Hand-over note after the visit to the sports broadcaster

They employ blind commentators and want them to follow live basketball by touch. A laptop at the desk turns game data into event codes. They need a wireless haptic glove for the right hand that plays those codes as separate signals at the five fingertips.

What they asked for:

- About ten a year. Middle price: more than a gadget, not a medical device.
- One hand size for now: 204 mm from wrist joint to middle fingertip, 102 mm across the knuckles, back of the hand curved at about 80 mm radius.
- Full movement: fist (90° at the knuckles, 100° at the middle joints, 70° at the end joints), fingers spread 20° each way, wrist 60° each way.
- The wearer holds a microphone and presses desk keys with the glove on.
- No more than 100 g on the hand. Hard parts no more than 25 mm off the skin.
- It must end within 30 mm below the wrist joint, to leave the watch free.
- Four hours of normal game traffic on one charge. They charge everything by USB-C.
- No wire to the desk. The laptop has Bluetooth.
- Signals 100 ms apart must be felt as two.
- One press, found by touch, silences everything. A knock on a flat surface must not do it.
- Hands sweat for the whole game, so the cloth must be washable.
- It is seen on camera. House colours are white and black.

Our side: this goes to our prototype and sewing workshop. Ten a year pays for no moulds, and the gloves are sewn singly by one person.

---

**What the hand has to do, and what it must not feel**

The brief asks for signals, not forces on the joints, so nothing needs to drive a finger. The wearer's joints do all the moving and the glove has to follow them. The hard cases are the full fist, which lengthens everything on the back of the hand, and the microphone, which rules out anything hard on the pads.

A signal source under the pad would be felt best. But even a bare coin vibrator is 3.2 mm thick, and the wearer would press keys through it. I put each one on the nail instead and let a tight glove press it there.

For the source I compare an eccentric coin motor with a linear resonant one. The eccentric motor has to spin up and run down, which blurs pulses 100 ms apart. The resonant type can be braked by reversing its drive. I take an 8 × 3.2 mm coin at 235 Hz. Its 0.9 g mass moves 0.35 mm each way, so the force is 0.0009 × (2π × 235)² × 0.00035 = 0.7 N. Each takes 1.8 V × 0.06 A = 0.11 W.

**Cloth that grips**

Woven cloth would need slack for the fist. At the middle knuckle the finger is 36 mm thick and turns about an axis 14.4 mm under its back, so 90° asks for 14.4 × 1.57 = 23 mm there alone. A four-way stretch knit, 1 mm thick, gives this without loose folds. I cut the patterns narrower than the worn size, by a factor of 1.27 on the hand and 1.4 on the fingers, with 3 mm of seam allowance. That undersize presses the pods on the nails.

All cloth is laser-cut flat and sewn, so there are no cutting dies to pay for. Each finger is three pieces: knuckle sleeve, joint sleeve and fingertip. One blank per finger would save eight cross seams. I accept them so that each piece spans a single joint and the flat seams lie between joints. The thumb is two pieces, sewn into an oval in the palm panel. A thin lining keeps the stitches of the module's fastener off the skin. The cuff ends 20 mm below the wrist joint. A folded strap, sewn at one end, closes over it with 16 mm hook-and-loop tape.

**Where the electronics sit**

A pack on the forearm would take weight off the hand, but the glove must end within 30 mm of the wrist joint and the pack needs about 45 mm. It would also send the leads across a joint that moves 60° each way. So there is one module on the back of the hand, 58 × 45 mm, with its rear edge 23.5 mm in front of the wrist's axis.

Four hours at a mean of 0.46 W is 1.84 Wh. A 500 mAh pack, 7 mm thick, holds 1.85 Wh when new, but with the usual 80% left in old age it keeps 1.48 Wh, enough for 3.2 hours. Four hours then need 1.84 / 0.8 = 2.3 Wh, or about 625 mAh. I take a protected 3.7 V, 650 mAh lithium pack, which holds 2.4 Wh and measures 9 × 20 × 38 mm at most. Side by side, cell and board would cover 54 × 38 mm before walls and screws; stacked, they cover 38 × 34 mm. I stack them: 1.5 mm of mated tape, 0.9 mm of floor, 9 mm of cell, 1 mm of squeezed foam that leaves room for swelling, and 0.8 mm of board. The board's top is then 13.2 mm above the cloth and the cover's crown 20 mm.

The four-layer board is to carry a Bluetooth controller, five haptic drivers, charger, regulator and USB-C socket. Only its sockets and switch are in the model yet; chips, lamps and aerial must still be laid out. The five pod sockets hang under its front, in the space that the cell leaves.

Base and cover are PA12, printed from powder. The base is hollowed to the hand: at its half width of 29 mm an 80 mm curve has fallen 5.4 mm, so a flat base would rock. Four 2 × 6 mm screws enter from below, through holes in the hook patch, so the module, once off the glove, opens with that patch still in place. A 52 × 40 mm hook-and-loop pair holds it to the glove.

**A button that a table must not press**

The 4 mm button sits in a dish, 10 mm wide and 1.1 mm deep, that a finger can find. The switch needs 0.25 mm, so a button 0.2 mm proud of the crown would leave a flat knock only 0.05 mm short of the click. The parts can differ by more: I allow 0.3 mm for the printed cover, 0.1 mm for the switch and 0.1 mm for the button, 0.5 mm in all. So the button ends 0.4 mm below the crown, and a flat knock stops on the cover 0.4 + 0.25 = 0.65 mm short of the click. A fingertip reaches into the dish and gets past that. The press pulls the drivers' common enable line low and needs no radio. A clear printed light pipe shows the status lamps, and its ring keeps the button in the cover.

**Pods that come off for washing**

Bonding the vibrators to the glove would be simplest, but then they get washed. Each goes in a closed pod, 19 × 10 mm, that clicks into a spring holder on the fingertip. The pod is tough printed resin, because its wall beside the vibrator is only 0.6 mm. The holder is PA12, because its jaws must flex. It is printed on end so that they bend along the layers, then bonded and stitched to the cloth.

Four beads on the jaws bear on 30° ramps. I estimate 9 N/mm a side; at 0.25 mm preload that is 2.25 N, and 2 × 2.25 × tan 30° = 2.6 N draws the pod down, against the vibrator's 0.7 N. If holder and pod differ by 0.4 mm in width, only 0.05 mm of preload and 0.5 N are left, which is too little: the preload must grow, or each holder be matched to its pod. The holder starts 7 to 9 mm beyond the end joint, and the pod's tail hangs free behind it.

**Leads that survive a fist**

A lead laid straight along the middle finger runs about 15.5 mm from the knuckle's axis and 11.4 mm from the middle joint's. A fist asks for 15.5 × 1.57 + 11.4 × 1.75 = 44 mm more at those two joints. Stretch leads would pull on the pods, so I use plain 2.2 mm cable and store the slack in bows beside and above the digits. The middle lead is 178 mm between its boots, against an estimated 170 mm over a full fist. The others have 7 to 11 mm spare.

The cables slide through printed clips at the knuckles. Only the ends are anchored, each by a ferrule behind a rubber strain relief, and the cores behind it lie slack. The studs and tabs are black trim and carry nothing.

**Putting it together**

The module's loop tape is sewn and the tabs are bonded to the back panel first. The cross seams are sewn while each digit lies flat; then it is folded, closed up one side and over the tip, and joined to the hand. Studs, clips and holders are bonded on. Each vibrator is soldered to its lead before its pod is closed. The board is plugged up while it lies loose and upside down, then laid over its pegs, and the strain reliefs snap into the base's comb. The button drops into the upturned cover, the light pipe is bonded over it, and the screws close the module. For washing, module, leads and pods come off as one.

**Check against the brief**

- Hand size and cuff: met. Inside, the worn cloth is 205 − 1 = 204 mm long from the wrist joint and 104 − 2 = 102 mm wide, its back has the 80 mm radius, and it ends 20 mm below the wrist joint, against 30 mm.
- Movement: the leads' spare length is an estimate; to be tested on a worn glove, spread and in a fist. Only cloth and tape cross the wrist; its 60° each way is to be tested with the strap closed.
- Microphone and keys: the pads carry only cloth. The thumb's lead bows round the side of its root and may touch a thick handle, and the little finger's bow hangs level with the palm and may touch the desk; to be tested.
- Mass: 92 g estimated against 100 g; to be weighed.
- Height of hard parts: met. The worst place is the edge of the crown, 20.5 mm over the cloth and 22.3 mm off the skin, against 25 mm.
- Four hours: not shown yet; to be tested. An aged cell holds 2.4 × 0.8 = 1.92 Wh against 1.84 Wh, only 4% more. The mean draw is still to be measured: if it tops 0.48 W, an aged cell falls short, and the pack must grow or the pulses get shorter. All five vibrators running without pause (0.7 W) empty a new cell in 3.4 hours.
- USB-C and Bluetooth: the USB-C socket is drawn, the charger and radio must still be laid out. Radio range on a worn hand is to be tested.
- Signals 100 ms apart: I expect active braking to keep them apart; to be tested.
- Silencing: a press stops all five vibrators while it is held. Staying silent after release rests on the controller's firmware; to be tested. On paper a flat knock stops 0.65 mm short of the click, against 0.5 mm allowed for tolerances. With every tolerance low, the click lies 0.4 + 0.25 + 0.5 = 1.15 mm below the crown, just under the dish's floor, where a fingertip has to bulge in. Knock and press are both to be tested on every cover.
- Sweat and washing: all electronics come off the cloth. The pods are bonded shut, but the module is open at its port and round its button, so it is not sealed: its board needs a protective coating, still to be specified. The bonds of holders, clips and trim are to be tested in the wash.
- Colours: white and black are specified. A tinted knit would miss the house white, so the knit and its thread are a neutral white (#f2f2f2); the knit's shade is to be tested on camera.
- Price: not costed; parts and sewing hours must be priced before release. Ten a year need no mould.

The weakest point in use is the bows. The middle and ring leads stand about 45 mm above the backs of the fingers and can snag. They keep pull off the pods, but the hazard stays open: the slack must be laid lower, or held down by guides that let go.

design.py (build123d, millimetres) builds the pieces and their assembly, and ends with product, the parts list, where each made piece names the folder of its shop programs. Its other words: bodies: what moves as one, the first standing still; joins: how the copies of a body hold; joints: a tree, each at 0 in the pose drawn; flexible: thin and springy; stops: copies that meet at the end of a range; followers: pushed along until they touch; cables: drawn only; order: each copy with the way it comes from, and how far; show: about six seconds of the product at work; stands: false if it is held, hung or bolted down; yearly: how many are made in a year; spec: the ratings, loads, sizes and flows of such a product; drives: what moves each axis. Part 1 of 2:

FILE: design.py
"""Haptic glove, right hand: a knit glove, a radio module on the back of the hand, and a vibrator pod on each nail."""

import math
from bisect import bisect
from collections import namedtuple
from itertools import accumulate

from build123d import *


# ---------------------------------------------------------------- sizes: cloth
# z runs from the cuff to the fingertips, the back of the hand faces -y, the thumb is at -x.
# The cloth is a four-way stretch knit, drawn as it lies on the last. Each piece is cut from a flat pattern that is narrower by these ratios, and sewn off the last.
# Unworn, the fingertips have about 51, 48, 45 and 38 girth inside, the thumb 54 and the hand 185: 10 to 25% under the wearer's, which presses each pod on its nail.
FINGER_STRETCH, HAND_STRETCH = 1.4, 1.27
ALLOWANCE = 3  # on every edge of a pattern, as is usual in gloves; the seam takes it up
CLOTH, LINING, STRAP_CLOTH = 1.0, 0.8, 1.5
FLATLOCK_W, FLATLOCK_T = 3, 0.2  # the stitching of a cross seam, where it lies on the inside
SEAM_FURROW = 0.25  # depth of a long seam that is sewn inside out and turned
ARCH_R, ARCH_HALF = 80, 30  # the back of the hand is a cylinder over this half width, and straight beyond
CORNER, FULLNESS = 14, 2.5  # width and superellipse power of a section's rounded ends
BACK = 25  # crown of the back, from the side seams
PALM = 13  # depth of the palm
LEFT, RIGHT = -49, 55  # sides of the hand at the knuckle seam
WRIST_Z, WRIST_SEAM = 20, 29
KNUCKLE_SEAM = 100  # here a sleeve lies across each joint, with flat stitched seams between
THUMB_SEAM = 15  # y of the oval opening in the palm
FUNNEL, FUNNEL_BLEND = [(THUMB_SEAM - 12, 0.7), (THUMB_SEAM + 4, 1.1)], 0.8  # y and size of the funnel under it
WEBS = [(-14, 151), (12, 146), (37, 129)]  # x and z of the three crotches
WEB_LAP = 4  # at three fifths of the way to its crotch, a finger's round side still lies this far beyond the web

# A skin: rows (z, x) for its left and right side, rows (z, back y, widest y, palm y, share of the arch), the dome that closes it, and its long seam's turn from the back.
Skin = namedtuple("Skin", "left right profile tip dome seam", defaults=(None, 10, -90))
# A finger: its skin, the webs at its sides, z of its three joints and two cross seams, and (z, turn from the back, twist) of what it carries.
Finger = namedtuple("Finger", "skin webs joints seams clip stud pod")


def level(x):
    """Rows that bring a side to the knuckle seam parallel to the hand."""
    return [(KNUCKLE_SEAM - 8, x), (KNUCKLE_SEAM, x)]


def web(k, way):
    """Rows of a finger's side along web k: the valley between two fingers deepens from the knuckle seam to the crotch."""
    x, crotch = WEBS[k]
    return [*level(x + way * CORNER), (KNUCKLE_SEAM + 0.6 * (crotch - KNUCKLE_SEAM), x + way * WEB_LAP), (crotch, x)]


KNUCKLES = [*((z, -BACK, 0, PALM, 1) for z, _ in level(0)), (118, -23, 0, PALM, 0.8), (134, -18, 0, 12, 0.45)]
HAND = Skin(
    [(0, -28), (7, -32), (17, -34), (WRIST_SEAM, -31), (50, -35), (77, -44), (KNUCKLE_SEAM, LEFT), (KNUCKLE_SEAM + 8, LEFT)],
    [(0, 55), (5, 55), (17, 51), (WRIST_SEAM, 48), (50, 51), (77, 54), (KNUCKLE_SEAM, RIGHT), (KNUCKLE_SEAM + 8, RIGHT)],
    [(0, -27, 0, 16, 0.8), (6, -28, 0, 19, 0.8), (17, -25, 0, 19, 0.9), (WRIST_SEAM, -23, 0, 14, 1), (46, -BACK, 0, PALM, 1), *KNUCKLES])
THUMB_FOOT = 32  # where the ball of the thumb begins, inside the palm
THUMB = Skin(
    [(THUMB_FOOT, -23), (36, -29), (45, -35), (57, -38), (72, -41), (86, -46), (98, -51), (112, -56), (128, -53)],
    [(THUMB_FOOT, -11), (36, -6), (45, -2), (57, -3), (72, -11), (86, -20), (98, -26), (112, -30), (128, -29)],
    [(THUMB_FOOT, 2, 6, 10, 0), (36, 1, 9, 16, 0), (45, 2, 14, 27, 0), (57, 5, 21, 35, 0), (72, 14, 28, 41, 0), (86, 18, 30, 42, 0), (112, 17, 30, 43, 0), (128, 18, 29, 40, 0)], 128, 14, 0)
THUMB_JOINTS, THUMB_CROSS_SEAM = (68, 95), 85
THUMB_CLIP, THUMB_STUD, THUMB_POD = (60, -87, -85), (68, -98), (105, -110)
FINGERS = {
    "Index": Finger(Skin([*level(LEFT), (127, -44), (148, -43), (169, -45), (197, -54), (210, -56)], [*web(0, 1), (175, -20), (200, -29), (210, -33)],
                         [*KNUCKLES, (152, -15, 0, 12, 0.25), (172, -12, 1, 13, 0.1), (210, -4, 7, 17, 0)], 210),
                    (None, 0), (124, 161, 185), (155, 175), (122, -27, -140), (161, -40), (196, -32, -10)),
    "Middle": Finger(Skin([*web(0, -1), (160, -13), (188, -16), (215, -18), (225, -18)], [*web(1, 1), (160, 11), (176, 11), (205, 7), (225, 5)],
                          [*KNUCKLES, (152, -15, 0, 12, 0.25), (172, -13, 0, 12, 0.1), (225, -10, 0, 10, 0)], 225),
                     (0, 1), (118, 164, 198), (156, 184), (116, -3, 15), (164, -4), (209, -3)),
    "Ring": Finger(Skin([*web(1, -1), (156, 13), (186, 13), (211, 12)], [*web(2, 1), (140, 36), (162, 36), (186, 35), (211, 33)],
                        [*KNUCKLES, (152, -15, 0, 12, 0.25), (172, -13, 0, 11, 0.1), (211, -10, 0, 10, 0)], 211),
                   (1, 2), (116, 160, 184), (151, 174), (117, -2, -40), (161, 10), (194, 8)),
    "Little": Finger(Skin([*web(2, -1), (140, 38), (160, 41), (172, 42)], [*level(RIGHT), (134, 56), (160, 59), (172, 60)],
                          [*KNUCKLES, (150, -13, 0, 10, 0.25), (172, -9, 0, 9, 0)], 172, 8),
                     (2, None), (113, 138, 149), (132, 144), (111, 20, -40), (136, 5), (158, 25)),
}
AXIS_DEPTH = 0.4  # a finger's joints lie this share of its thickness under its back
LOOP_T, HOOK_TAPE_T = 1.0, 0.5  # hook-and-loop tape
MATED = LOOP_T + HOOK_TAPE_T
FASTENER_Z, FASTENER_START, CUFF_HOOK_L, STRAP_LOOP_L = (14, 30), -20, 40, 60  # 16 wide tape; x of both pads' ends at the strap's tip, and their lengths
STRAP_FOLDS = [(12, 0), (FASTENER_Z[0], MATED), (18, 3), (22, MATED), (26, 3), (FASTENER_Z[1], MATED), (32, 0)]  # z, and how far the strap stands off the cuff
STRAP_TURN, STRAP_ENDS = 12, 11  # its ends lie in a plane turned so far about z, this far from the wrist's axis

TABS = [(87, -69), (85, 70), (39, -75), (39, 75)]  # z and turn on the hand
RANGES = {"wrist": 60, "spread": 20, "knuckle": 90, "middle joint": 100, "end joint": 70, "thumb knuckle": 55, "thumb end joint": 80}

# ---------------------------------------------------------------- sizes: cables and trimmings
CABLE_D = 2.2
CORE_D, CORE_PITCH = 0.6, 1.0
# Where each cable passes on its way from the module to its clip, and from the clip to its pod. The bows hold all the slack that a fist takes
CABLE_WAYS = {
    "Thumb": ([(-16, -30, 99), (-25, -28, 100), (-49, -26, 86), (-56, -10, 73)], [(-39, 40, 66)]),
    "Index": ([(-20, -25, 107), (-28, -22, 115)], [(-48, -21, 133), (-72, -46, 143), (-74, -43, 163), (-57, -17, 169)]),
    "Middle": ([(-1, -29, 104)], [(-40, -56, 143), (-46, -59, 158), (-39, -50, 172), (-17, -21, 181)]),
    "Ring": ([(6, -29, 101), (11, -26, 109)], [(26, -24, 127), (22, -30, 136), (-5, -59, 157), (22, -23, 170)]),
    "Little": ([(16, -31, 99), (27, -29, 101), (38, -24, 103)], [(55, -9, 113), (69, 12, 113), (72, 12, 130), (58, -8, 134)]),
}
CLIP_D, CLIP_H, CLIP_EDGE, CLIP_BORE_Z = 7, 5.5, 1.5, 2.8
CLIP_PLAY, CLIP_BELL_R, CLIP_MOUTH, CLIP_FLARE = 0.4, 6, 1.8, 15  # the bore opens to both ends on this radius, the mouth by this angle a side
STUD_D, STUD_H, STUD_EDGE = 6, 2.5, 2
TAB_L, TAB_W, TAB_H, TAB_CORNER, TAB_EDGE = 13, 6, 2, 2.5, 1.2
SEAT_R = 22  # hollow under what is bonded to the cloth
NECK_D, NECK_L, NECK_SEAT_D = 3.2, 1.5, 3.0  # strain relief, where a wall squeezes it
FLANGE_W, FLANGE_H, FLANGE_L = 4.6, 3.4, 1.0
BOOT_D, BOOT_TIP_D, BOOT_L = 3.6, 2.7, 4
FERRULE_D, FERRULE_L, FERRULE_BORE, FERRULE_RIM_D, FERRULE_RIM_T = 2.4, 1.5, 1.8, 3.4, 0.3  # as crimped; its rim is wider than the seat in the wall
STRIPPED = -NECK_L - FLANGE_L - FERRULE_L  # the sheath ends with the ferrule

# ---------------------------------------------------------------- sizes: pod (y toward the fingertip, z outward from the cloth)
POD_L, POD_W, POD_H, POD_CORNER, POD_EDGE = 19, 10, 5.8, 2, 1.2
POD_FLOOR, POD_ROOM, SOLDER_ROOM_W = 0.7, 3.5, 6.4  # under the vibrator, the height of its chamber, and the width of the room behind it
HOLDER_T, HOLDER_L, HOLDER_CORNER, HOLDER_LAND = 0.8, 11, 1, 3  # it lies on the nail alone, 7 and more beyond the end joint; the pod's tail hangs free
STITCH_D, STITCH_X, STITCH_Y = 1.2, 2.8, 3.8
JAW_L, JAW_TOP, JAW_ROOT, JAW_RECESS, JAW_PLAY = 8.4, 5.2, 0.4, 0.3, 0.15
BEAD_L, BEAD_Z, BEAD_ANGLE, BEAD_ROOM = 1.6, 3.4, 30, 0.2  # the ramps that the beads bear on begin at this height and lean so
BEAD_CATCH, BEAD_PRELOAD = 0.35, 0.25  # a side; the jaws still press if holder and pod differ by 0.4 in width
FIT, LEAD_IN = 0.1, 0.3  # play a side between resin pieces and what they seat, and the chamfer that leads it in
LRA_D, LRA_H, LRA_Y = 8, 3.2, 3.5  # coin vibrator 0832, over the middle of the holder
LRA_CAN, LRA_STROKE, LRA_HZ, LRA_NEWTONS = 0.2, 0.35, 235, 0.7
LRA_VOLTS, LRA_AMPS = 1.8, 0.06  # rms, at resonance
LRA_TAB_W, LRA_TAB_L, LRA_TAB_H = 3, 1.4, 2.4  # its terminal tab
CORE_BOW = 2.2  # each core swings out so far on its way to the tab's side

# ---------------------------------------------------------------- sizes: module (y toward the fingers, z outward from the cloth's crown)
MODULE_Z = 66
PATCH_W, PATCH_L, PATCH_CORNER = 52, 40, 5
SADDLE = MATED
BASE_W, BASE_L, BASE_CORNER, BASE_T, BASE_EDGE = 58, 45, 7, 3, 1
RIM = SADDLE + BASE_T  # the arched seam between base and cover
WALL = 1.5
SKIRT_W, SKIRT_L, SKIRT_CORNER, SKIRT_TOP = 53, 43, 5, 8
HUMP = [(23.5, 9.5), (14.5, 18.3), (10.5, 20)]  # x and z of the foot and top of the slope, and the edge of the crown
HUMP_L, HUMP_BEVEL, HUMP_BEVEL_L, HUMP_EDGE = 37.4, 2.5, 4, 2.5
GROOVE_X, GROOVE_Z, GROOVE_D = 12.5, 19.2, 0.9  # the line along each side of the crown
TOP = HUMP[-1][1]
BROW_W, BROW_TOP = 35, 11.5
LIP_T, LIP_H, LIP_PLAY = 0.8, 1.2, 0.2
FLOOR = SADDLE + 0.9
CELL_W, CELL_L, CELL_H, CELL_Y, CELL_PLAY = 38, 20, 9, -5.4, 0.3  # the longest 902035 pack: a pouch of 35, and 3 for protection board, thermistor and tape
CELL_EDGE, CELL_HEADROOM = 1.5, 0.5  # its long edges, and the room over its ends
RIB_T, SIDE_RIB_Y, SIDE_RIB_L, SIDE_RIB_TOP = 1.0, 0.5, 7, 5.2
PAD_W, PAD_L, PAD_CORNER, PAD_T, PAD_SQUEEZE = 28, 14, 2, 1.5, 0.5  # leaves the cell room to swell
BOARD_W, BOARD_L, BOARD_T, BOARD_CORNER = 34, 34, 0.8, 3.5
BOARD_Z = FLOOR + CELL_H + PAD_T - PAD_SQUEEZE
BOARD_TOP = BOARD_Z + BOARD_T
POST_X, POST_Y, POST_W, POST_L, PEG_D, PEG_H, PEG_HOLE_D = 15.1, 12.2, 2.2, 4.6, 1.2, 0.7, 1.8  # the pegs only pilot the board; the cover's end walls take a plug's push
LEDGE_W, LEDGE_Y, CLAMP_X, CLAMP_W = 26, -16.8, 10, 2  # the board's rear ledge and the ribs over it
NOTCH_Y, NOTCH_W, NOTCH_DEPTH = -6, 5, 2.5  # way for the cell's leads
LEAD_Z, LEAD_BEND, LEAD_WALL = FLOOR + 1.5, 2.2, 0.9  # where they leave the cell, their loop's radius, and the cover's wall over their channel
SCREW_X, SCREW_Y, SCREW_D, SCREW_L, SCREW_SEAT = 21.5, 12.5, 2, 6, 0.7  # the bosses stand outside the cell's bay
SCREW_HEAD_D, SCREW_HEAD_H = 3.8, 1.66
PILOT_D, PILOT_SPARE, CLEAR_D, COUNTERBORE_D, BOSS_D, BOSS_FOOT = 1.6, 0.6, 2.4, 4.4, 4.2, 1.9
CABLE_PITCH = 6
CABLE_X = [(k - 2) * CABLE_PITCH for k in range(5)]  # thumb to little finger
CABLE_Z = 6.4
COMB_W = 5 * CABLE_PITCH + 1
COMB_TOP, COMB_THROAT = CABLE_Z + 1.2, 2.6  # each strain relief snaps through this gap into its seat, and stays there
COMB_LIFT = 3  # a strain relief clears the comb so far above its seat; its cores then still have 3 to spare
SOCKET_W, SOCKET_L, SOCKET_H, SOCKET_Y, SOCKET_PITCH = 4.25, 5.5, 3.5, 11.2, 5.5  # Molex PicoBlade 53048-0210, and y of its mouth, which faces the wrist
SOCKET_X = [(k - 2) * SOCKET_PITCH for k in range(5)]
PLUG_NOSE, PLUG_BACK, PLUG_GRIP = 3, 1, 0.04  # friction lock
SERVICE_R, SERVICE_Y, WIRE_ROOM_W = 2, 8.7, 27  # 16 of free core pass under each socket and loop back into its plug
CELL_SOCKET_W, CELL_SOCKET_L, CELL_SOCKET_H, CELL_SOCKET_X = 5, 4.25, 2.9, 12.5  # JST SH SM03B, and x of its mouth
USB_W, USB_H, USB_L, USB_Y = 8.94, 3.26, 6.8, -18.4  # USB Type-C receptacle, and y of its mouth
USB_MOUTH_W, USB_MOUTH_H, USB_DEPTH, USB_TONGUE_W, USB_TONGUE_T = 8.34, 2.56, 6.2, 6.69, 0.7  # USB Type-C
STAKE_X, STAKE_Y = 4.32, USB_Y + 2.6  # GCT USB4125: the two shell stakes nearest its mouth, which pass through the board
STAKE_ROOM, STAKE_ROOM_DEPTH = 2.6, 0.8  # the ledge's pocket under each stake and its solder
PORT_PLAY = 0.25
PORT_FACE_W, PORT_FACE_H, PORT_FACE_DEPTH = 12.8, 7, 0.5  # clears the largest USB Type-C plug body, 12.35 x 6.5
SWITCH_W, SWITCH_L, SWITCH_H, KEY_D, KEY_TOP, KEY_TRAVEL = 4.7, 3.5, 1.7, 1.8, 2.5, 0.25  # tact switch EVQP2, short-travel type
BUTTON_Y, BUTTON_D, BUTTON_SUNK, BUTTON_PLAY, BUTTON_EDGE = -8.3, 4, 0.4, 0.2, 0.4  # it ends so far below the crown; with the switch's travel that is more than the tolerances' 0.5, so a flat knock stops on the cover
DISH_D, DISH_DEPTH = 10, 1.1  # a fingertip's guard dish: the button stands 0.7 over its floor, and is just under it at the click if every tolerance lies low
BUTTON_ROOF = TOP - WALL - 0.3
BUTTON_COLLAR_D, BUTTON_COLLAR_T, BUTTON_STEM_D = 5.6, 0.8, 2
BUTTON_FLOAT = 0.4  # under the roof, so that no tolerance holds the switch down
WINDOW_Y, WINDOW_L, WINDOW_W, WINDOW_PLAY = 3.5, 16, 1.8, 0.2
PIPE_FLANGE_W, PIPE_FLANGE_T, PIPE_FOOT = 4, 0.8, 1.2  # the legs end so far above the board
KEEPER_D, KEEPER_GAP = 4.4, BUTTON_FLOAT + FIT  # the light pipe's ring under the button's collar, and the room left at full travel, so that no tolerance keeps the switch open
LAMPS_Y = (-3.6, 2.6)


# ---------------------------------------------------------------- skins
def blend(rows, z):
    """The values of rows at z, on curves that pass through them and never overshoot."""
    k = min(max(bisect([r[0] for r in rows], z) - 1, 0), len(rows) - 2)
    rate = lambda j, i: (rows[j + 1][i] - rows[j][i]) / (rows[j + 1][0] - rows[j][0])

    def slope(j, i):
        p, q = rate(max(j - 1, 0), i), rate(min(j, len(rows) - 2), i)
        return 2 * p * q / (p + q) if p * q > 0 else 0

    a, b = rows[k], rows[k + 1]
    h = b[0] - a[0]
    t = (z - a[0]) / h
    if not 0 <= t <= 1:
        return [a[i] + rate(k, i) * h * t for i in range(1, len(a))]
    return [(1 + 2 * t) * (1 - t) ** 2 * a[i] + t * (1 - t) ** 2 * h * slope(k, i) + t * t * (3 - 2 * t) * b[i] + t * t * (t - 1) * h * slope(k + 1, i) for i in range(1, len(a))]


def sag(x):
    """How far the back of the hand has fallen away at x."""
    near = min(abs(x), ARCH_HALF)
    rise = math.sqrt(ARCH_R**2 - near**2)
    return ARCH_R - rise + (abs(x) - near) * near / rise


def outline(skin, z, inset=0.0):
    """A skin's section at z as a closed row of points, from the middle of the palm side round by the left."""
    sides = lambda z: [*blend(skin.left, z), *blend(skin.right, z), *blend(skin.profile, z)]
    x0, x1, back, mid, palm, arch = sides(z)
    wall = [inset * math.hypot(1, b - a) for a, b in zip(sides(z - 0.5), sides(z + 0.5))]
    x0, x1, back, palm = x0 + wall[0], x1 - wall[1], back + wall[2], palm - wall[4]
    end, centre = min(CORNER - inset, (x1 - x0) / 2), (x0 + x1) / 2
    rise = max(z - skin.tip + skin.dome, 0) / (skin.dome - inset) if skin.tip else 0
    size = (1 - rise**FULLNESS) ** (1 / FULLNESS)
    quarter = [(math.sin(t) ** (2 / FULLNESS), math.cos(t) ** (2 / FULLNESS)) for t in (k * math.pi / 80 for k in range(41))]
    half = [(((x1 - x0) / 2 - end) * k / 20, 1) for k in range(20)] + [((x1 - x0) / 2 - end + end * u, v) for u, v in quarter]
    across = [(centre + u, v) for u, v in half[::-1]] + [(centre - u, v) for u, v in half]
    palm_side = [(x, (palm - mid) * v) for x, v in across]
    back_side = [(x, (back + arch * sag(x) - mid) * v) for x, v in across[::-1]]
    return [Vector(centre + (x - centre) * size, mid + y * size, z) for x, y in palm_side[len(half):] + back_side + palm_side[:len(half)]]


def section(skin, z, inset=0.0, count=32):
    """The face inside a skin at z, bounded by one smooth curve."""
    fine = outline(skin, z, inset)
    run = [0, *accumulate((b - a).length for a, b in zip(fine, fine[1:]))]
    marks = [(bisect(run, s) - 1, s) for s in (run[-1] * k / count for k in range(count))]
    points = [fine[i] + (fine[i + 1] - fine[i]) * ((s - run[i]) / (run[i + 1] - run[i])) for i, s in marks]
    return Face(Wire([Edge.make_spline(points, periodic=True, parameters=list(range(count + 1)))]))


def sections(skin, z0, z1=None, inset=0.0, step=4):
    """Sections at even steps from z0 to z1, or on over the dome to the tip."""
    top = skin.tip - skin.dome if z1 is None else z1
    steps = math.ceil((top - z0) / step)
    levels = [z0 + (top - z0) * k / steps for k in range(steps + 1)]
    if z1 is None:
        levels += [top + (skin.dome - inset) * rise for rise in (0.25, 0.48, 0.66, 0.8, 0.9, 0.96, 0.988, 0.998)]
    return [section(skin, z, inset, 64 if skin is HAND else 32) for z in levels]


def strap_sections(inset=0.0, past=0.0):
    """The cuff's sections, grown by the strap's folds and thickness."""
    z0, z1 = STRAP_FOLDS[0][0] - past, STRAP_FOLDS[-1][0] + past
    levels = [z0 + (z1 - z0) * k / 16 for k in range(17)]
    return [section(HAND, z, inset - STRAP_CLOTH - blend(STRAP_FOLDS, z)[0], 64).rotate(Axis.Z, -STRAP_TURN) for z in levels]


def skin_point(skin, z, turn):
    """Where a ray from the middle of the section at z, turned from the back toward +x, meets the skin."""
    ring = outline(skin, z)
    centre = Vector((blend(skin.left, z)[0] + blend(skin.right, z)[0]) / 2, blend(skin.profile, z)[1], z)
    way = Vector(math.sin(math.radians(turn)), -math.cos(math.radians(turn)))
    off = [way.cross(p - centre).Z for p in ring]
    return next(a + (b - a) * (u / (u - v)) for a, b, u, v in zip(ring, ring[1:], off, off[1:]) if u <= 0 < v)


def spot(skin, z, turn, twist=0):
    """The place that touches the skin there: its z outward, its y toward the fingertips unless twisted."""
    along = skin_point(skin, z + 3, turn) - skin_point(skin, z - 3, turn)
    across = skin_point(skin, z, turn + 3) - skin_point(skin, z, turn - 3)
    normal = across.cross(along).normalized()
    return Plane(skin_point(skin, z, turn), x_dir=along.cross(normal).normalized(), z_dir=normal).location * Rot(0, 0, twist)


def between(x=(-200, 200), y=(-200, 200), z=(-20, 300), mode=Mode.ADD):
    """A block between the given planes."""
    with Locations((sum(x) / 2, sum(y) / 2, sum(z) / 2)):
        return Box(x[1] - x[0], y[1] - y[0], z[1] - z[0], mode=mode)


# ---------------------------------------------------------------- pieces: cloth
def long_seam(skin, z0, z1=None):
    """The line of a digit's long seam: up one side to z1, or on over the tip to the fold on the other side."""
    top, step = (z1, 10) if z1 else (skin.tip - skin.dome, 3)
    steps = math.ceil((top - z0) / step)
    side = [(z0 + (top - z0) * k / steps, skin.seam) for k in range(steps + 1)]
    dome = [] if z1 else [top + skin.dome * rise for rise in (0.25, 0.48, 0.66, 0.8, 0.9, 0.96, 0.988)]
    return Edge.make_spline([skin_point(skin, z, turn) for z, turn in (*side, *((z, skin.seam) for z in dome), *((z, skin.seam + 180) for z in dome[::-1]))])


def sleeve(skin, z0, z1=None, wall=CLOTH, step=4, under=0.0, sewn_from=None, **trim):
    """A length of the skin, open at z1 or closed by its dome, with the furrow of its long seam from a given z, and trimmed to the given planes."""
    with BuildPart() as part:
        loft(sections(skin, z0, z1, under, step))
        if sewn_from:
            line = long_seam(skin, sewn_from - 1, z1 and z1 + 1)
            with BuildSketch(Plane(line @ 0, z_dir=line % 0)):
                Circle(SEAM_FURROW)
            sweep(path=line, mode=Mode.SUBTRACT)
        loft(sections(skin, z0 - 1, z1 and z1 + 1, under + wall, step), mode=Mode.SUBTRACT)
        if trim:
            between(**trim, mode=Mode.INTERSECT)
    return part.part


def web_planes(finger):
    return [far if k is None else WEBS[k][0] for k, far in zip(finger.webs, (-200, 200))]


def knuckle_sleeve(name):
    """From the knuckle seam to past the crotch; open toward its neighbours up to the webs. On the index, the hand's side seam runs on through it."""
    finger = FINGERS[name]
    return sleeve(finger.skin, KNUCKLE_SEAM, finger.seams[0], step=3, sewn_from=KNUCKLE_SEAM if finger.webs[0] is None else None, x=web_planes(finger))


def joint_sleeve(name):
    skin, (root, tip) = FINGERS[name].skin, FINGERS[name].seams
    return sleeve(skin, root, tip, sewn_from=root)


def fingertip(skin, z):
    """Two lobes on a fold, closed by the long seam, which runs on over the tip."""
    return sleeve(skin, z, step=3, sewn_from=z)


def stitching(skin, seam):
    """The thread of a flatlocked cross seam. It is sewn while the digit still lies open and flat, and stretches with the knit."""
    return sleeve(skin, seam - FLATLOCK_W / 2, seam + FLATLOCK_W / 2, FLATLOCK_T, step=1, under=CLOTH)


def make_cuff():
    return sleeve(HAND, 0, WRIST_SEAM, step=2)


def make_wrist_strap():
    with BuildPart() as strap:
        loft(strap_sections())
        loft(strap_sections(STRAP_CLOTH, past=0.2), mode=Mode.SUBTRACT)
        between(y=(-200, -STRAP_ENDS), mode=Mode.INTERSECT)
    return strap.part


def wrist_pad(under, thickness, length):
    """A length of hook or loop tape that lies round the back of the wrist."""
    return sleeve(HAND, *FASTENER_Z, thickness, step=2, under=-under - thickness, x=(FASTENER_START, FASTENER_START + length), y=(-200, 0))


def make_cuff_hook():
    """Sewn on the cuff and across the wrist seam, under the strap's free end."""
    return wrist_pad(0, HOOK_TAPE_T, CUFF_HOOK_L)


def make_strap_loop():
    """Sewn flat across the underside of the strap's folds. Drawing the strap on by up to 20 gathers the cuff, and the hook stays covered."""
    return wrist_pad(HOOK_TAPE_T, LOOP_T, STRAP_LOOP_L)


def make_back_panel():
    return sleeve(HAND, WRIST_SEAM, KNUCKLE_SEAM, y=(-200, 0))


def make_back_lining():
    """Caught in the back panel's seams; it keeps the loop patch's stitches off the skin."""
    return sleeve(HAND, WRIST_SEAM, KNUCKLE_SEAM, LINING, under=CLOTH, y=(-200, 0))


def thumb_funnel(wall=0.0):
    """Two sections of the low funnel that leads from the palm to the thumb's oval seam, grown by a wall."""
    with BuildPart(mode=Mode.PRIVATE) as ball:
        loft(sections(THUMB, THUMB_FOOT + CLOTH, THUMB_CROSS_SEAM, CLOTH))
        between(y=(THUMB_SEAM, 200), mode=Mode.INTERSECT)
    rim = ball.faces().filter_by(Plane.XZ)[0]
    centre, points = rim.center(), rim.outer_wire().positions([k / 32 for k in range(32)])
    rings = [[centre + (p - centre) * size + (p - centre).normalized() * wall + Vector(0, y - THUMB_SEAM) for p in points] for y, size in FUNNEL]
    return [Face(Wire([Edge.make_spline(ring, periodic=True, parameters=list(range(33)))])) for ring in rings]


def palm_form(inset, past=0.0):
    """The hand from wrist to knuckles, blended into the funnel."""
    with BuildPart(mode=Mode.PRIVATE) as form:
        loft(sections(HAND, WRIST_SEAM - past, KNUCKLE_SEAM + past, inset))
        loft(thumb_funnel(CLOTH - inset))
        fillet(form.edges(Select.NEW), FUNNEL_BLEND + inset)
    return form.part


def make_palm_panel():
    """The trim at the thumb seam opens the funnel."""
    with BuildPart() as palm:
        add(palm_form(0))
        add(palm_form(CLOTH, past=1), mode=Mode.SUBTRACT)
        between(y=(0, THUMB_SEAM), mode=Mode.INTERSECT)
    return palm.part


def make_thumb_root():
    return sleeve(THUMB, THUMB_FOOT + CLOTH, THUMB_CROSS_SEAM, step=2, y=(THUMB_SEAM, 200))


def make_thumb_tip():
    return fingertip(THUMB, THUMB_CROSS_SEAM)


def make_thumb_stitching():
    return stitching(THUMB, THUMB_CROSS_SEAM)


def make_index_knuckle_sleeve():
    return knuckle_sleeve("Index")


def make_index_joint_sleeve():
    return joint_sleeve("Index")


def make_index_fingertip():
    return fingertip(FINGERS["Index"].skin, FINGERS["Index"].seams[1])


def make_index_root_stitching():
    return stitching(FINGERS["Index"].skin, FINGERS["Index"].seams[0])


def make_index_tip_stitching():
    return stitching(FINGERS["Index"].skin, FINGERS["Index"].seams[1])


def make_middle_knuckle_sleeve():
    return knuckle_sleeve("Middle")


def make_middle_joint_sleeve():
    return joint_sleeve("Middle")


def make_middle_fingertip():
    return fingertip(FINGERS["Middle"].skin, FINGERS["Middle"].seams[1])


def make_middle_root_stitching():
    return stitching(FINGERS["Middle"].skin, FINGERS["Middle"].seams[0])


def make_middle_tip_stitching():
    return stitching(FINGERS["Middle"].skin, FINGERS["Middle"].seams[1])


def make_ring_knuckle_sleeve():
    return knuckle_sleeve("Ring")


def make_ring_joint_sleeve():
    return joint_sleeve("Ring")


def make_ring_fingertip():
    return fingertip(FINGERS["Ring"].skin, FINGERS["Ring"].seams[1])


def make_ring_root_stitching():
    return stitching(FINGERS["Ring"].skin, FINGERS["Ring"].seams[0])


def make_ring_tip_stitching():
    return stitching(FINGERS["Ring"].skin, FINGERS["Ring"].seams[1])


def make_little_knuckle_sleeve():
    return knuckle_sleeve("Little")


def make_little_joint_sleeve():
    return joint_sleeve("Little")


def make_little_fingertip():
    return fingertip(FINGERS["Little"].skin, FINGERS["Little"].seams[1])


def make_little_root_stitching():
    return stitching(FINGERS["Little"].skin, FINGERS["Little"].seams[0])


def make_little_tip_stitching():
    return stitching(FINGERS["Little"].skin, FINGERS["Little"].seams[1])


def arch(height, mode):
    """The cylinder that lies so high above the back of the hand."""
    with Locations((0, 0, -ARCH_R)):
        Cylinder(ARCH_R + height, 2 * BASE_L, rotation=(90, 0, 0), mode=mode)


def patch(under, thickness, holes=False):
    with BuildPart() as pad:
        with BuildSketch():
            RectangleRounded(PATCH_W, PATCH_L, PATCH_CORNER)
            if holes:
                with GridLocations(2 * SCREW_X, 2 * SCREW_Y, 2, 2):
                    Circle(COUNTERBORE_D / 2, mode=Mode.SUBTRACT)
        extrude(amount=10, both=True)
        arch(under + thickness, Mode.INTERSECT)
        arch(under, Mode.SUBTRACT)
    return pad.part


def make_loop_patch():
    return patch(0, LOOP_T)


def make_hook_patch():
    return patch(LOOP_T, HOOK_TAPE_T, holes=True)


# ---------------------------------------------------------------- pieces: trimmings
def hollow_seat():
    """Hollows the underside to the cloth's curve."""
    with Locations((0, 0, -SEAT_R)):
        Cylinder(SEAT_R, 2 * POD_L, rotation=(90, 0, 0), mode=Mode.SUBTRACT)


def make_cable_clip():
    """A round knob: the cable is pressed in from the side, past two short lips, and slides in a bore that is bell-mouthed at both ends.
    Each clip is set with its bore between the two ways that the taut cable runs, and its mouth away from the pull."""
    waist, reach = (CABLE_D + CLIP_PLAY) / 2, CLIP_D / 2 + FIT
    bell = waist + CLIP_BELL_R - math.sqrt(CLIP_BELL_R**2 - reach**2)
    lip = math.sqrt(waist**2 - (CLIP_MOUTH / 2) ** 2)
    mouth = [(x, CLIP_MOUTH / 2 + (x - lip) * math.tan(math.radians(CLIP_FLARE))) for x in (0, reach)]
    with BuildPart() as clip:
        with BuildSketch(Plane.XY.offset(-1)):
            Circle(CLIP_D / 2)
        extrude(amount=CLIP_H + 1)
        fillet(clip.edges().sort_by(Axis.Z)[-1], CLIP_EDGE)
        with BuildSketch(Plane.XY.offset(CLIP_BORE_Z)):
            with BuildLine():
                ThreePointArc((bell, -reach), (waist, 0), (bell, reach))
                Polyline((bell, reach), (0, reach), (0, -reach), (bell, -reach))
            make_face()
        revolve(axis=Axis((0, 0, CLIP_BORE_Z), (0, 1, 0)), mode=Mode.SUBTRACT)
        with BuildSketch(Plane.XZ):
            with Locations((0, CLIP_BORE_Z)):
                Polygon(*((x, -z) for x, z in mouth), *mouth[::-1], align=None)
        extrude(amount=CLIP_D, both=True, mode=Mode.SUBTRACT)
        hollow_seat()
    return clip.part


def make_stud():
    with BuildPart() as stud:
        with BuildSketch(Plane.XY.offset(-1)):
            Circle(STUD_D / 2)
        extrude(amount=STUD_H + 1)
        fillet(stud.edges().sort_by(Axis.Z)[-1], STUD_EDGE)
        hollow_seat()
    return stud.part


def make_tab():
    with BuildPart() as tab:
        with BuildSketch(Plane.XY.offset(-1)):
            RectangleRounded(TAB_W, TAB_L, TAB_CORNER)
        extrude(amount=TAB_H + 1)
        fillet(tab.edges().group_by(Axis.Z)[-1], TAB_EDGE)
        hollow_seat()
    return tab.part


def make_strain_relief():
    """Stretched over the sheath and bonded, along y; the wall's outer face is at y = 0, the flat flange behind it keeps the cable from turning."""
    with BuildPart() as relief:
        with BuildSketch():
            Polygon((0, -NECK_L), (NECK_D / 2, -NECK_L), (NECK_D / 2, 0), (BOOT_D / 2, 0), (BOOT_TIP_D / 2, BOOT_L), (0, BOOT_L), align=None)
        revolve(axis=Axis.Y)
        with BuildSketch(Plane.XZ.offset(NECK_L)):
            RectangleRounded(FLANGE_W, FLANGE_H, 0.5)
        extrude(amount=FLANGE_L)
        Cylinder(CABLE_D / 2, 4 * BOOT_L, rotation=(90, 0, 0), mode=Mode.SUBTRACT)
    return relief.part


def make_ferrule():
    """Crimped on the sheath and both cores, with its rim against the strain relief's flange: the lead's pull ends here, and the cores behind it lie slack."""
    rim = STRIPPED + FERRULE_L
    with BuildPart() as ferrule:
        with BuildSketch():
            Polygon((FERRULE_BORE / 2, STRIPPED), (FERRULE_D / 2, STRIPPED), (FERRULE_D / 2, rim - FERRULE_RIM_T), (FERRULE_RIM_D / 2, rim - FERRULE_RIM_T),
                    (FERRULE_RIM_D / 2, rim), (FERRULE_BORE / 2, rim), align=None)
        revolve(axis=Axis.Y)
    return ferrule.part


# ---------------------------------------------------------------- pieces: pod
LRA_Z = HOLDER_T + POD_FLOOR
POD_SPLIT = LRA_Z + POD_ROOM / 2  # the seam, on the cable's axis
WAIST = POD_W / 2 - JAW_RECESS
JAW_X = WAIST + FIT
BEADS_Y = [LRA_Y + way * (JAW_L - BEAD_L) / 2 for way in (-1, 1)]


def ramp(x, inward=0.0):
    """The point at x on the ramp of a bead's pocket, moved inward."""
    return x - inward, BEAD_Z + (WAIST - x) / math.tan(math.radians(BEAD_ANGLE))


def lead_in(d, z, way=1, size=LEAD_IN):
    """Chamfers the mouth at z of a hole that runs up from there, or down."""
    with Locations(Pos(0, 0, z) * Rot(0 if way > 0 else 180, 0, 0)):
        Cone(d / 2 + size, d / 2, size, align=(Align.CENTER, Align.CENTER, Align.MIN), mode=Mode.SUBTRACT)


def pod_shell():
    """The whole pod, before it is split: vibrator seat, solder room, cable entry, and the recesses for the holder's jaws and beads."""
    with BuildPart() as pod:
        with BuildSketch(Plane.XY.offset(HOLDER_T)):
            RectangleRounded(POD_W, POD_L, POD_CORNER)
        extrude(amount=POD_H - HOLDER_T)
        fillet(pod.edges().group_by(Axis.Z)[-1], POD_EDGE)
        with BuildSketch(Plane.XY.offset(LRA_Z)):
            with Locations((0, LRA_Y)):
                Circle(LRA_D / 2 + FIT)
            with Locations((0, NECK_L - POD_L / 2)):
                Rectangle(FLANGE_W + 2 * FIT, POD_L / 2, align=(Align.CENTER, Align.MIN))
            with Locations((0, NECK_L + FLANGE_L - POD_L / 2)):
                Rectangle(SOLDER_ROOM_W, POD_L / 2, align=(Align.CENTER, Align.MIN))
        extrude(amount=POD_ROOM, mode=Mode.SUBTRACT)
        with Locations((0, -POD_L / 2, POD_SPLIT)):
            Cylinder(NECK_SEAT_D / 2, 4 * NECK_L, rotation=(90, 0, 0), mode=Mode.SUBTRACT)
        with BuildSketch(Plane.XZ.offset(-LRA_Y)):
            Polygon((WAIST, 0), (POD_W, 0), (POD_W, 2 * POD_H), (WAIST, 2 * POD_H), align=None)
            mirror(about=Plane.YZ)
        extrude(amount=JAW_L / 2 + JAW_PLAY, both=True, mode=Mode.SUBTRACT)
        floor = WAIST - BEAD_CATCH - BEAD_ROOM
        for y in BEADS_Y:  # each bead's pocket, and the chamfer under it that spreads the jaw
            with BuildSketch(Plane.XZ.offset(-y)):
                Polygon(ramp(POD_W / 2), (POD_W / 2, 2 * POD_H), (floor, 2 * POD_H), ramp(floor), align=None)
                Polygon((floor, HOLDER_T), (POD_W / 2, HOLDER_T), (POD_W / 2, POD_SPLIT - HOLDER_T), align=None)
                mirror(about=Plane.YZ)
            extrude(amount=BEAD_L / 2 + JAW_PLAY, both=True, mode=Mode.SUBTRACT)
    return pod.part


def make_pod_base():
    with BuildPart() as base:
        add(pod_shell())
        split(bisect_by=Plane.XY.offset(POD_SPLIT), keep=Keep.BOTTOM)
        with Locations((0, LRA_Y)):
            lead_in(LRA_D + 2 * FIT, POD_SPLIT, -1, FIT)
    return base.part


def make_pod_cap():
    """The vibrator and the strain relief's flange pilot it on the base."""
    with BuildPart() as cap:
        add(pod_shell())
        split(bisect_by=Plane.XY.offset(POD_SPLIT), keep=Keep.TOP)
        with Locations((0, LRA_Y)):
            lead_in(LRA_D + 2 * FIT, POD_SPLIT, 1, FIT)
    return cap.part


def make_pod_holder():
    """A spring clip that is bonded and stitched to the glove; drawn unsprung. The pod clicks straight down into it, and is levered out by its tail.
    Plate and jaws give about 9 N/mm a side, so the beads bear on their ramps with 2.3 N a side and draw the pod on to the land with 2.6 N, against the vibrator's 0.7 N; some 10 N pull it out."""
    outside = JAW_X + HOLDER_T
    with BuildPart() as holder:
        with BuildSketch():
            with Locations((0, LRA_Y)):
                RectangleRounded(2 * outside, HOLDER_L, HOLDER_CORNER)
                with GridLocations(2 * STITCH_X, 2 * STITCH_Y, 2, 2):
                    Circle(STITCH_D / 2, mode=Mode.SUBTRACT)
        extrude(amount=HOLDER_T, both=True)
        with Locations((0, 0, -SEAT_R)):
            Cylinder(math.hypot(SEAT_R + HOLDER_T, HOLDER_LAND / 2), 2 * POD_L, rotation=(90, 0, 0), mode=Mode.INTERSECT)
        with BuildSketch(Plane.XZ.offset(-LRA_Y)):
            Polygon((JAW_X - 2 * JAW_ROOT, 0), (outside, -HOLDER_T), (outside, JAW_TOP), (JAW_X, JAW_TOP), (JAW_X, 2 * JAW_ROOT), align=None)
            mirror(about=Plane.YZ)
        extrude(amount=JAW_L / 2, both=True)
        for y in BEADS_Y:
            with BuildSketch(Plane.XZ.offset(-y)):
                Polygon(ramp(JAW_X + BEAD_PRELOAD, BEAD_PRELOAD), (JAW_X, JAW_TOP), ramp(WAIST - BEAD_CATCH, BEAD_PRELOAD), align=None)
                mirror(about=Plane.YZ)
            extrude(amount=BEAD_L / 2, both=True)
        hollow_seat()
    return holder.part


def make_vibrator_can():
    with BuildPart() as can:
        Cylinder(LRA_D / 2, LRA_H, align=(Align.CENTER, Align.CENTER, Align.MIN))
        between((-LRA_TAB_W / 2, LRA_TAB_W / 2), (-LRA_D / 2 - LRA_TAB_L, 0), (0, LRA_TAB_H))
        with Locations((0, 0, LRA_H / 2)):
            Cylinder(LRA_D / 2 - LRA_CAN, LRA_H - 2 * LRA_CAN, mode=Mode.SUBTRACT)
    return can.part


def make_vibrator_mass():
    with BuildPart() as mass:
        with Locations((0, 0, LRA_H / 2)):
            Cylinder(LRA_D / 2 - LRA_CAN - FIT, LRA_H - 2 * (LRA_CAN + LRA_STROKE))
    return mass.part


# ---------------------------------------------------------------- pieces: module
FRONT = SKIRT_L / 2
BAY_X, BAY_REAR, BAY_FRONT = CELL_W / 2 + CELL_PLAY, CELL_Y - CELL_L / 2 - CELL_PLAY, CELL_Y + CELL_L / 2 + CELL_PLAY
PORT_X = USB_W / 2 + PORT_PLAY


def cable_seats():
    """Each seat lies in the base's comb, and the cover's brow closes it."""
    with Locations(*((x, FRONT, CABLE_Z) for x in CABLE_X)):
        Cylinder(NECK_SEAT_D / 2, 2 * WALL + 1, rotation=(90, 0, 0), mode=Mode.SUBTRACT)


def make_module_base():
    with BuildPart() as base:
        with BuildSketch():
            RectangleRounded(BASE_W, BASE_L, BASE_CORNER)
        extrude(amount=10, both=True)
        arch(RIM, Mode.INTERSECT)
        fillet(base.faces().sort_by(Axis.Z)[-1].edges(), BASE_EDGE)
        with BuildPart(mode=Mode.PRIVATE) as lip:  # pilots the cover
            with BuildSketch():
                RectangleRounded(SKIRT_W - 2 * (WALL + LIP_PLAY), SKIRT_L - 2 * (WALL + LIP_PLAY), SKIRT_CORNER - WALL - LIP_PLAY)
                offset(amount=-LIP_T, mode=Mode.SUBTRACT)
                Rectangle(BROW_W, SKIRT_L, align=(Align.CENTER, Align.MIN), mode=Mode.SUBTRACT)
            extrude(amount=10, both=True)
            arch(RIM + LIP_H, Mode.INTERSECT)
        add(lip.part)
        # Cell bay, wire room, their ribs, and the board's ledge and posts
        between((-BAY_X, BAY_X), (BAY_REAR, BAY_FRONT), (FLOOR, TOP), Mode.SUBTRACT)
        between((-WIRE_ROOM_W / 2, WIRE_ROOM_W / 2), (BAY_FRONT, FRONT + STRIPPED), (FLOOR, TOP), Mode.SUBTRACT)
        between((-POST_X, POST_X), (BAY_FRONT, BAY_FRONT + RIB_T), (0, BOARD_Z))
        between((-LEDGE_W / 2, LEDGE_W / 2), (LEDGE_Y, BAY_REAR), (0, BOARD_Z))
        with Locations(*((way * (BAY_X + RIB_T / 2), SIDE_RIB_Y, 0) for way in (-1, 1))):
            Box(RIB_T, SIDE_RIB_L, SIDE_RIB_TOP, align=(Align.CENTER, Align.CENTER, Align.MIN))
        with Locations((-POST_X, POST_Y), (POST_X, POST_Y)):
            Box(POST_W, POST_L, BOARD_Z, align=(Align.CENTER, Align.CENTER, Align.MIN))
            Cylinder(PEG_D / 2, BOARD_Z + PEG_H, align=(Align.CENTER, Align.CENTER, Align.MIN))
        chamfer(base.edges().group_by(Axis.Z)[-1], LEAD_IN)
        # The tongue closes the slot under the charging port, the comb carries the strain reliefs
        between((-USB_W / 2, USB_W / 2), (USB_Y, LEDGE_Y), (0, BOARD_Z))
        between((-COMB_W / 2, COMB_W / 2), (FRONT - WALL, FRONT), (0, COMB_TOP))
        cable_seats()
        with BuildSketch(Plane.XZ.offset(-FRONT)):
            with Locations(*((x, COMB_TOP) for x in CABLE_X)):
                Trapezoid(NECK_D + 2 * FIT, COMB_TOP - CABLE_Z, 45, align=(Align.CENTER, Align.MIN), rotation=180)
                Rectangle(COMB_THROAT, 2 * (COMB_TOP - CABLE_Z))
        extrude(amount=WALL, mode=Mode.SUBTRACT)
        # Pockets for the charging socket's stakes, so that the board lies flat on its ledge
        with Locations((-STAKE_X, STAKE_Y, BOARD_Z), (STAKE_X, STAKE_Y, BOARD_Z)):
            Box(STAKE_ROOM, STAKE_ROOM, STAKE_ROOM_DEPTH, align=(Align.CENTER, Align.CENTER, Align.MAX), mode=Mode.SUBTRACT)
        # Screw seats
        with GridLocations(2 * SCREW_X, 2 * SCREW_Y, 2, 2):
            with Locations((0, 0, BOSS_FOOT)):
                Cylinder(COUNTERBORE_D / 2 + 1, 3, align=(Align.CENTER, Align.CENTER, Align.MAX))
                Cylinder(BOSS_D / 2 + LIP_PLAY, 1, align=(Align.CENTER, Align.CENTER, Align.MIN), mode=Mode.SUBTRACT)
            with Locations((0, 0, SCREW_SEAT)):
                Cylinder(COUNTERBORE_D / 2, 10, align=(Align.CENTER, Align.CENTER, Align.MAX), mode=Mode.SUBTRACT)
            Cylinder(CLEAR_D / 2, 10, mode=Mode.SUBTRACT)
        arch(SADDLE, Mode.SUBTRACT)
    return base.part


def hump_section(y, inset):
    """The cover's sloped profile across the hand at y, drawn in by inset."""
    with BuildSketch(Plane.XZ.offset(-y), mode=Mode.PRIVATE) as profile:
        side = [(HUMP[0][0], -2 * TOP), *HUMP]
        Polygon(*side, *((-x, z) for x, z in side[::-1]), align=None)
        if inset:
            offset(amount=-inset, kind=Kind.INTERSECTION)
        fillet(profile.vertices().filter_by_position(Axis.Y, 0, 2 * TOP), HUMP_EDGE)
    return profile.sketch.face()


def cover_form(inset):
    """Skirt, hump and brow as one solid: the cover's outside, or with an inset the room in it."""
    with BuildPart(mode=Mode.PRIVATE) as form:
        with BuildSketch():
            RectangleRounded(SKIRT_W - 2 * inset, SKIRT_L - 2 * inset, SKIRT_CORNER - inset)
        extrude(amount=10, both=True)
        arch(SKIRT_TOP - inset, Mode.INTERSECT)
        if not inset:
            fillet(form.faces().sort_by(Axis.Z)[-1].edges(), WALL)
        end, shoulder = HUMP_L / 2 - inset, HUMP_L / 2 - HUMP_BEVEL_L - inset / 3
        bevel = inset + HUMP_BEVEL * (end - shoulder) / HUMP_BEVEL_L
        loft([hump_section(-end, bevel), hump_section(-shoulder, inset), hump_section(shoulder, inset), hump_section(end, bevel)], ruled=True)
        with BuildSketch(Plane.XZ.offset(-shoulder + 1)):
            RectangleRounded(BROW_W - 2 * inset, 2 * (BROW_TOP - inset), HUMP_EDGE - inset)
        extrude(amount=-(FRONT - inset - shoulder + 1))
    return form.part


def finger_dish():
    radius = (DISH_D**2 / 4 + DISH_DEPTH**2) / (2 * DISH_DEPTH)
    with Locations((0, BUTTON_Y, TOP - DISH_DEPTH + radius)):
        Sphere(radius, mode=Mode.SUBTRACT)


def make_module_cover():
    with BuildPart() as room:
        add(cover_form(WALL))
        with GridLocations(2 * SCREW_X, 2 * SCREW_Y, 2, 2):
            with Locations((0, 0, BOSS_FOOT)):
                Cylinder(BOSS_D / 2, TOP, align=(Align.CENTER, Align.CENTER, Align.MIN), mode=Mode.SUBTRACT)
        for way in (-1, 1):  # ribs that clamp the board on its posts and ledge
            between(sorted((way * (POST_X - POST_W / 2), way * SCREW_X)), (POST_Y - CLAMP_W / 2, POST_Y + CLAMP_W / 2), (BOARD_TOP, TOP), Mode.SUBTRACT)
            between((way * CLAMP_X - CLAMP_W / 2, way * CLAMP_X + CLAMP_W / 2), (-FRONT, BAY_REAR), (BOARD_TOP, TOP), Mode.SUBTRACT)
        with Locations((0, BUTTON_Y, BUTTON_ROOF)):  # the roof is thicker under the dish
            Cylinder(BUTTON_COLLAR_D / 2 + BUTTON_PLAY, WALL, align=(Align.CENTER, Align.CENTER, Align.MIN), mode=Mode.SUBTRACT)
        with BuildSketch(Plane.YZ):  # the slopes are relieved over the cell's ends
            with Locations((CELL_Y, FLOOR)):
                RectangleRounded(BAY_FRONT - BAY_REAR, CELL_H + CELL_HEADROOM, CELL_EDGE, align=(Align.CENTER, Align.MIN))
        extrude(amount=BAY_X, both=True)
        with BuildPart(mode=Mode.PRIVATE) as channel:  # for the cell's leads, over its end
            extrude(hump_section(NOTCH_Y, LEAD_WALL), amount=NOTCH_W / 2, both=True)
            between(x=(0, HUMP[0][0] - WALL), z=(FLOOR, BOARD_TOP + CELL_SOCKET_H), mode=Mode.INTERSECT)
        add(channel.part)
    with BuildPart() as cover:
        add(cover_form(0))
        arch(RIM, Mode.SUBTRACT)
        add(room.part, mode=Mode.SUBTRACT)
        between((-COMB_W / 2 - LIP_PLAY, COMB_W / 2 + LIP_PLAY), (FRONT - 2 * WALL, BASE_L), (0, COMB_TOP), Mode.SUBTRACT)
        cable_seats()
        with Locations((-GROOVE_X, 0, GROOVE_Z), (GROOVE_X, 0, GROOVE_Z)):
            Cylinder(GROOVE_D / 2, HUMP_L, rotation=(90, 0, 0), mode=Mode.SUBTRACT)
        with BuildSketch(Plane.XZ.offset(BOARD_L / 2 - 1)):  # charging port, open downward so that the cover drops over the socket
            RectangleRounded(2 * PORT_X, 2 * (BOARD_TOP + USB_H + PORT_PLAY), USB_H / 2)
        extrude(amount=(HUMP_L - BOARD_L) / 2 + 1, mode=Mode.SUBTRACT)
        with BuildSketch(Plane.XZ.offset(HUMP_L / 2)):
            with Locations((0, BOARD_TOP + USB_H / 2)):
                RectangleRounded(PORT_FACE_W, PORT_FACE_H, 1)
        extrude(amount=-PORT_FACE_DEPTH, mode=Mode.SUBTRACT)
        with BuildSketch(Plane.XY.offset(TOP)):
            with Locations((0, WINDOW_Y)):
                SlotOverall(WINDOW_L, WINDOW_W, rotation=90)
            with Locations((0, BUTTON_Y)):
                Circle(BUTTON_D / 2 + BUTTON_PLAY)
        extrude(amount=-2 * WALL, mode=Mode.SUBTRACT)
        with BuildSketch(Plane.XY.offset(BOSS_FOOT)):
            with GridLocations(2 * SCREW_X, 2 * SCREW_Y, 2, 2):
                Circle(PILOT_D / 2)
        extrude(amount=SCREW_SEAT + SCREW_L + PILOT_SPARE - BOSS_FOOT, mode=Mode.SUBTRACT)
        with GridLocations(2 * SCREW_X, 2 * SCREW_Y, 2, 2):
            lead_in(PILOT_D, BOSS_FOOT)
        with Locations((0, BUTTON_Y)):
            lead_in(BUTTON_D + 2 * BUTTON_PLAY, BUTTON_ROOF)
        finger_dish()
    return cover.part

def make_light_pipe():
    """A bar in the cover's window, with a flange under the roof, a leg down to each lamp, and a ring that keeps the button in the cover."""
    keeper = BUTTON_ROOF - BUTTON_FLOAT - BUTTON_COLLAR_T - KEY_TRAVEL - KEEPER_GAP
    riser = BUTTON_Y + BUTTON_COLLAR_D / 2 + 2 * BUTTON_PLAY
    with BuildPart() as pipe:
        with BuildSketch(Plane.XY.offset(TOP - WALL)):
            with Locations((0, WINDOW_Y)):
                SlotOverall(WINDOW_L - 2 * WINDOW_PLAY, WINDOW_W - 2 * WINDOW_PLAY, rotation=90)
        extrude(amount=WALL)
        chamfer(pipe.edges().group_by(Axis.Z)[-1], LEAD_IN)
        with BuildSketch(Plane.XY.offset(TOP - WALL)):
            with Locations((0, WINDOW_Y)):
                RectangleRounded(PIPE_FLANGE_W, WINDOW_L, 1)
        extrude(amount=-PIPE_FLANGE_T)
        with BuildSketch(Plane.XY.offset(TOP - WALL)):
            with Locations(*((0, y) for y in LAMPS_Y)):
                Circle(WINDOW_W / 2)
        extrude(amount=BOARD_TOP + PIPE_FOOT - TOP + WALL)
        between((-WINDOW_W / 2, WINDOW_W / 2), (riser, LAMPS_Y[0]), (keeper - PIPE_FLANGE_T, TOP - WALL))
        with BuildSketch(Plane.XY.offset(keeper)):
            with Locations((0, BUTTON_Y)):
                Circle(KEEPER_D / 2)
                Rectangle(WINDOW_W, riser - BUTTON_Y, align=(Align.CENTER, Align.MIN))
                Circle(BUTTON_STEM_D / 2 + BUTTON_PLAY + FIT, mode=Mode.SUBTRACT)
        extrude(amount=-PIPE_FLANGE_T)
        finger_dish()
    return pipe.part


def make_button():
    """Stands on the switch; its collar is captive between the cover's roof and the light pipe's ring."""
    foot, collar = BOARD_TOP + KEY_TOP, BUTTON_ROOF - BUTTON_FLOAT
    with BuildPart() as button:
        with BuildSketch(Plane.XZ):
            Polygon((0, foot), (BUTTON_STEM_D / 2, foot), (BUTTON_STEM_D / 2, collar - BUTTON_COLLAR_T), (BUTTON_COLLAR_D / 2, collar - BUTTON_COLLAR_T),
                    (BUTTON_COLLAR_D / 2, collar), (BUTTON_D / 2, collar), (BUTTON_D / 2, TOP - BUTTON_SUNK), (0, TOP - BUTTON_SUNK), align=None)
        revolve(axis=Axis.Z)
        fillet(button.edges().sort_by(Axis.Z)[-1], BUTTON_EDGE)
        chamfer(button.edges().sort_by(Axis.Z)[0], FIT)
    return button.part


def board_outline():
    """The board's corners, counter-clockwise, with the notch for the cell's leads."""
    x, y, c = BOARD_W / 2, BOARD_L / 2, BOARD_CORNER
    notch = [(x, NOTCH_Y - NOTCH_W / 2), (x - NOTCH_DEPTH, NOTCH_Y - NOTCH_W / 2), (x - NOTCH_DEPTH, NOTCH_Y + NOTCH_W / 2), (x, NOTCH_Y + NOTCH_W / 2)]
    return [(x - c, -y), (x, c - y), *notch, (x, y - c), (x - c, y), (c - x, y), (-x, y - c), (-x, c - y), (c - x, -y)]


def make_main_board():
    with BuildPart() as board:
        with BuildSketch() as shape:
            Polygon(*board_outline(), align=None)
            fillet(shape.vertices(), 1)
            with Locations((-POST_X, POST_Y), (POST_X, POST_Y)):
                Circle(PEG_HOLE_D / 2, mode=Mode.SUBTRACT)
        extrude(amount=BOARD_T)
    return board.part


def make_cell():
    with BuildPart() as cell:
        with BuildSketch(Plane.YZ):
            RectangleRounded(CELL_L, CELL_H, CELL_EDGE, align=(Align.CENTER, Align.MIN))
        extrude(amount=CELL_W / 2, both=True)
    return cell.part


def make_cell_pad():
    with BuildPart() as pad:
        with BuildSketch():
            RectangleRounded(PAD_W, PAD_L, PAD_CORNER)
        extrude(amount=PAD_T)
    return pad.part


def make_screw():
    with BuildPart() as screw:
        with BuildSketch(Plane.XZ):
            Polygon((0, -SCREW_L), (0.2, -SCREW_L), (SCREW_D / 2, 0.8 * SCREW_D - SCREW_L), (SCREW_D / 2, 0), (SCREW_HEAD_D / 2, 0),
                    (SCREW_HEAD_D / 2, 0.96), (1.3, SCREW_HEAD_H), (0, SCREW_HEAD_H), align=None)
        revolve(axis=Axis.Z)
        with BuildSketch(Plane.XY.offset(SCREW_HEAD_H)):
            Rectangle(2, 0.5)
            Rectangle(0.5, 2)
        extrude(amount=-0.9, mode=Mode.SUBTRACT)
    return screw.part


def plug_section(width, height):
    """The keyed section that a plug and its socket share. Their mouth is at y = 0 and faces +y, the board is at z = 0."""
    with BuildSketch(mode=Mode.PRIVATE) as keyed:
        with Locations((0, height / 2)):
            Rectangle(width - 1.2, height - 1.4)
            Rectangle(1, height / 2 - 0.35, align=(Align.CENTER, Align.MIN))
    return keyed.sketch


def socket(width, length, height):
    with BuildPart() as part:
        between((-width / 2, width / 2), (-length, 0), (0, height))
        with BuildSketch(Plane.XZ):
            add(plug_section(width, height))
        extrude(amount=PLUG_NOSE, mode=Mode.SUBTRACT)
    return part.part


def plug(width, height):
    with BuildPart() as part:
        between((-width / 2, width / 2), (0, PLUG_BACK), (0.3, height - 0.3))
        with BuildSketch(Plane.XZ):
            add(plug_section(width + PLUG_GRIP, height))
        extrude(amount=PLUG_NOSE)
    return part.part


def make_pod_socket():
    return socket(SOCKET_W, SOCKET_L, SOCKET_H)


def make_pod_plug():
    return plug(SOCKET_W, SOCKET_H)


def make_cell_socket():
    return socket(CELL_SOCKET_W, CELL_SOCKET_L, CELL_SOCKET_H)


def make_cell_plug():
    return plug(CELL_SOCKET_W, CELL_SOCKET_H)


def make_usb_socket():
    """The mouth is at y = 0 and faces -y."""
    with BuildPart() as usb:
        mouth = Plane.XZ.shift_origin((0, 0, USB_H / 2))
        with BuildSketch(mouth):
            RectangleRounded(USB_W, USB_H, 1.5)
        extrude(amount=-USB_L)
        with BuildSketch(mouth):
            SlotOverall(USB_MOUTH_W, USB_MOUTH_H)
            Rectangle(USB_TONGUE_W, USB_TONGUE_T, mode=Mode.SUBTRACT)
        extrude(amount=-USB_DEPTH, mode=Mode.SUBTRACT)
    return usb.part


def make_switch_body():
    with BuildPart() as body:
        Box(SWITCH_W, SWITCH_L, SWITCH_H, align=(Align.CENTER, Align.CENTER, Align.MIN))
        with Locations((0, 0, SWITCH_H / 2 - KEY_TRAVEL)):
            Cylinder(KEY_D / 2 + 0.05, SWITCH_H, align=(Align.CENTER, Align.CENTER, Align.MIN), mode=Mode.SUBTRACT)
    return body.part


def make_switch_key():
    with BuildPart() as key:
        with Locations((0, 0, SWITCH_H / 2)):
            Cylinder(KEY_D / 2, KEY_TOP - SWITCH_H / 2, align=(Align.CENTER, Align.CENTER, Align.MIN))
    return key.part


# ---------------------------------------------------------------- places; lists run from the thumb to the little finger
DIGITS = ["Thumb", *FINGERS]
MODULE = Plane((0, -BACK, MODULE_Z), x_dir=(1, 0, 0), z_dir=(0, -1, 0)).location
PODS = [spot(THUMB, *THUMB_POD), *(spot(f.skin, *f.pod) for f in FINGERS.values())]
CLIPS = [spot(THUMB, *THUMB_CLIP), *(spot(f.skin, *f.clip) for f in FINGERS.values())]
STUDS = [spot(THUMB, *THUMB_STUD), *(spot(f.skin, *f.stud) for f in FINGERS.values())]
TAB_PLACES = [spot(HAND, *at) for at in TABS]
VIBRATORS = [pod * Pos(0, LRA_Y, LRA_Z) for pod in PODS]
POD_RELIEFS = [pod * Pos(0, -POD_L / 2, POD_SPLIT) * Rot(0, 0, 180) for pod in PODS]
MODULE_RELIEFS = [MODULE * Pos(x, FRONT, CABLE_Z) for x in CABLE_X]
POD_SOCKETS = [MODULE * Pos(x, SOCKET_Y, BOARD_Z) * Rot(180, 0, 0) for x in SOCKET_X]
CELL_SOCKET = MODULE * Pos(CELL_SOCKET_X, NOTCH_Y, BOARD_TOP) * Rot(0, 0, -90)
SWITCH = MODULE * Pos(0, BUTTON_Y, BOARD_TOP)
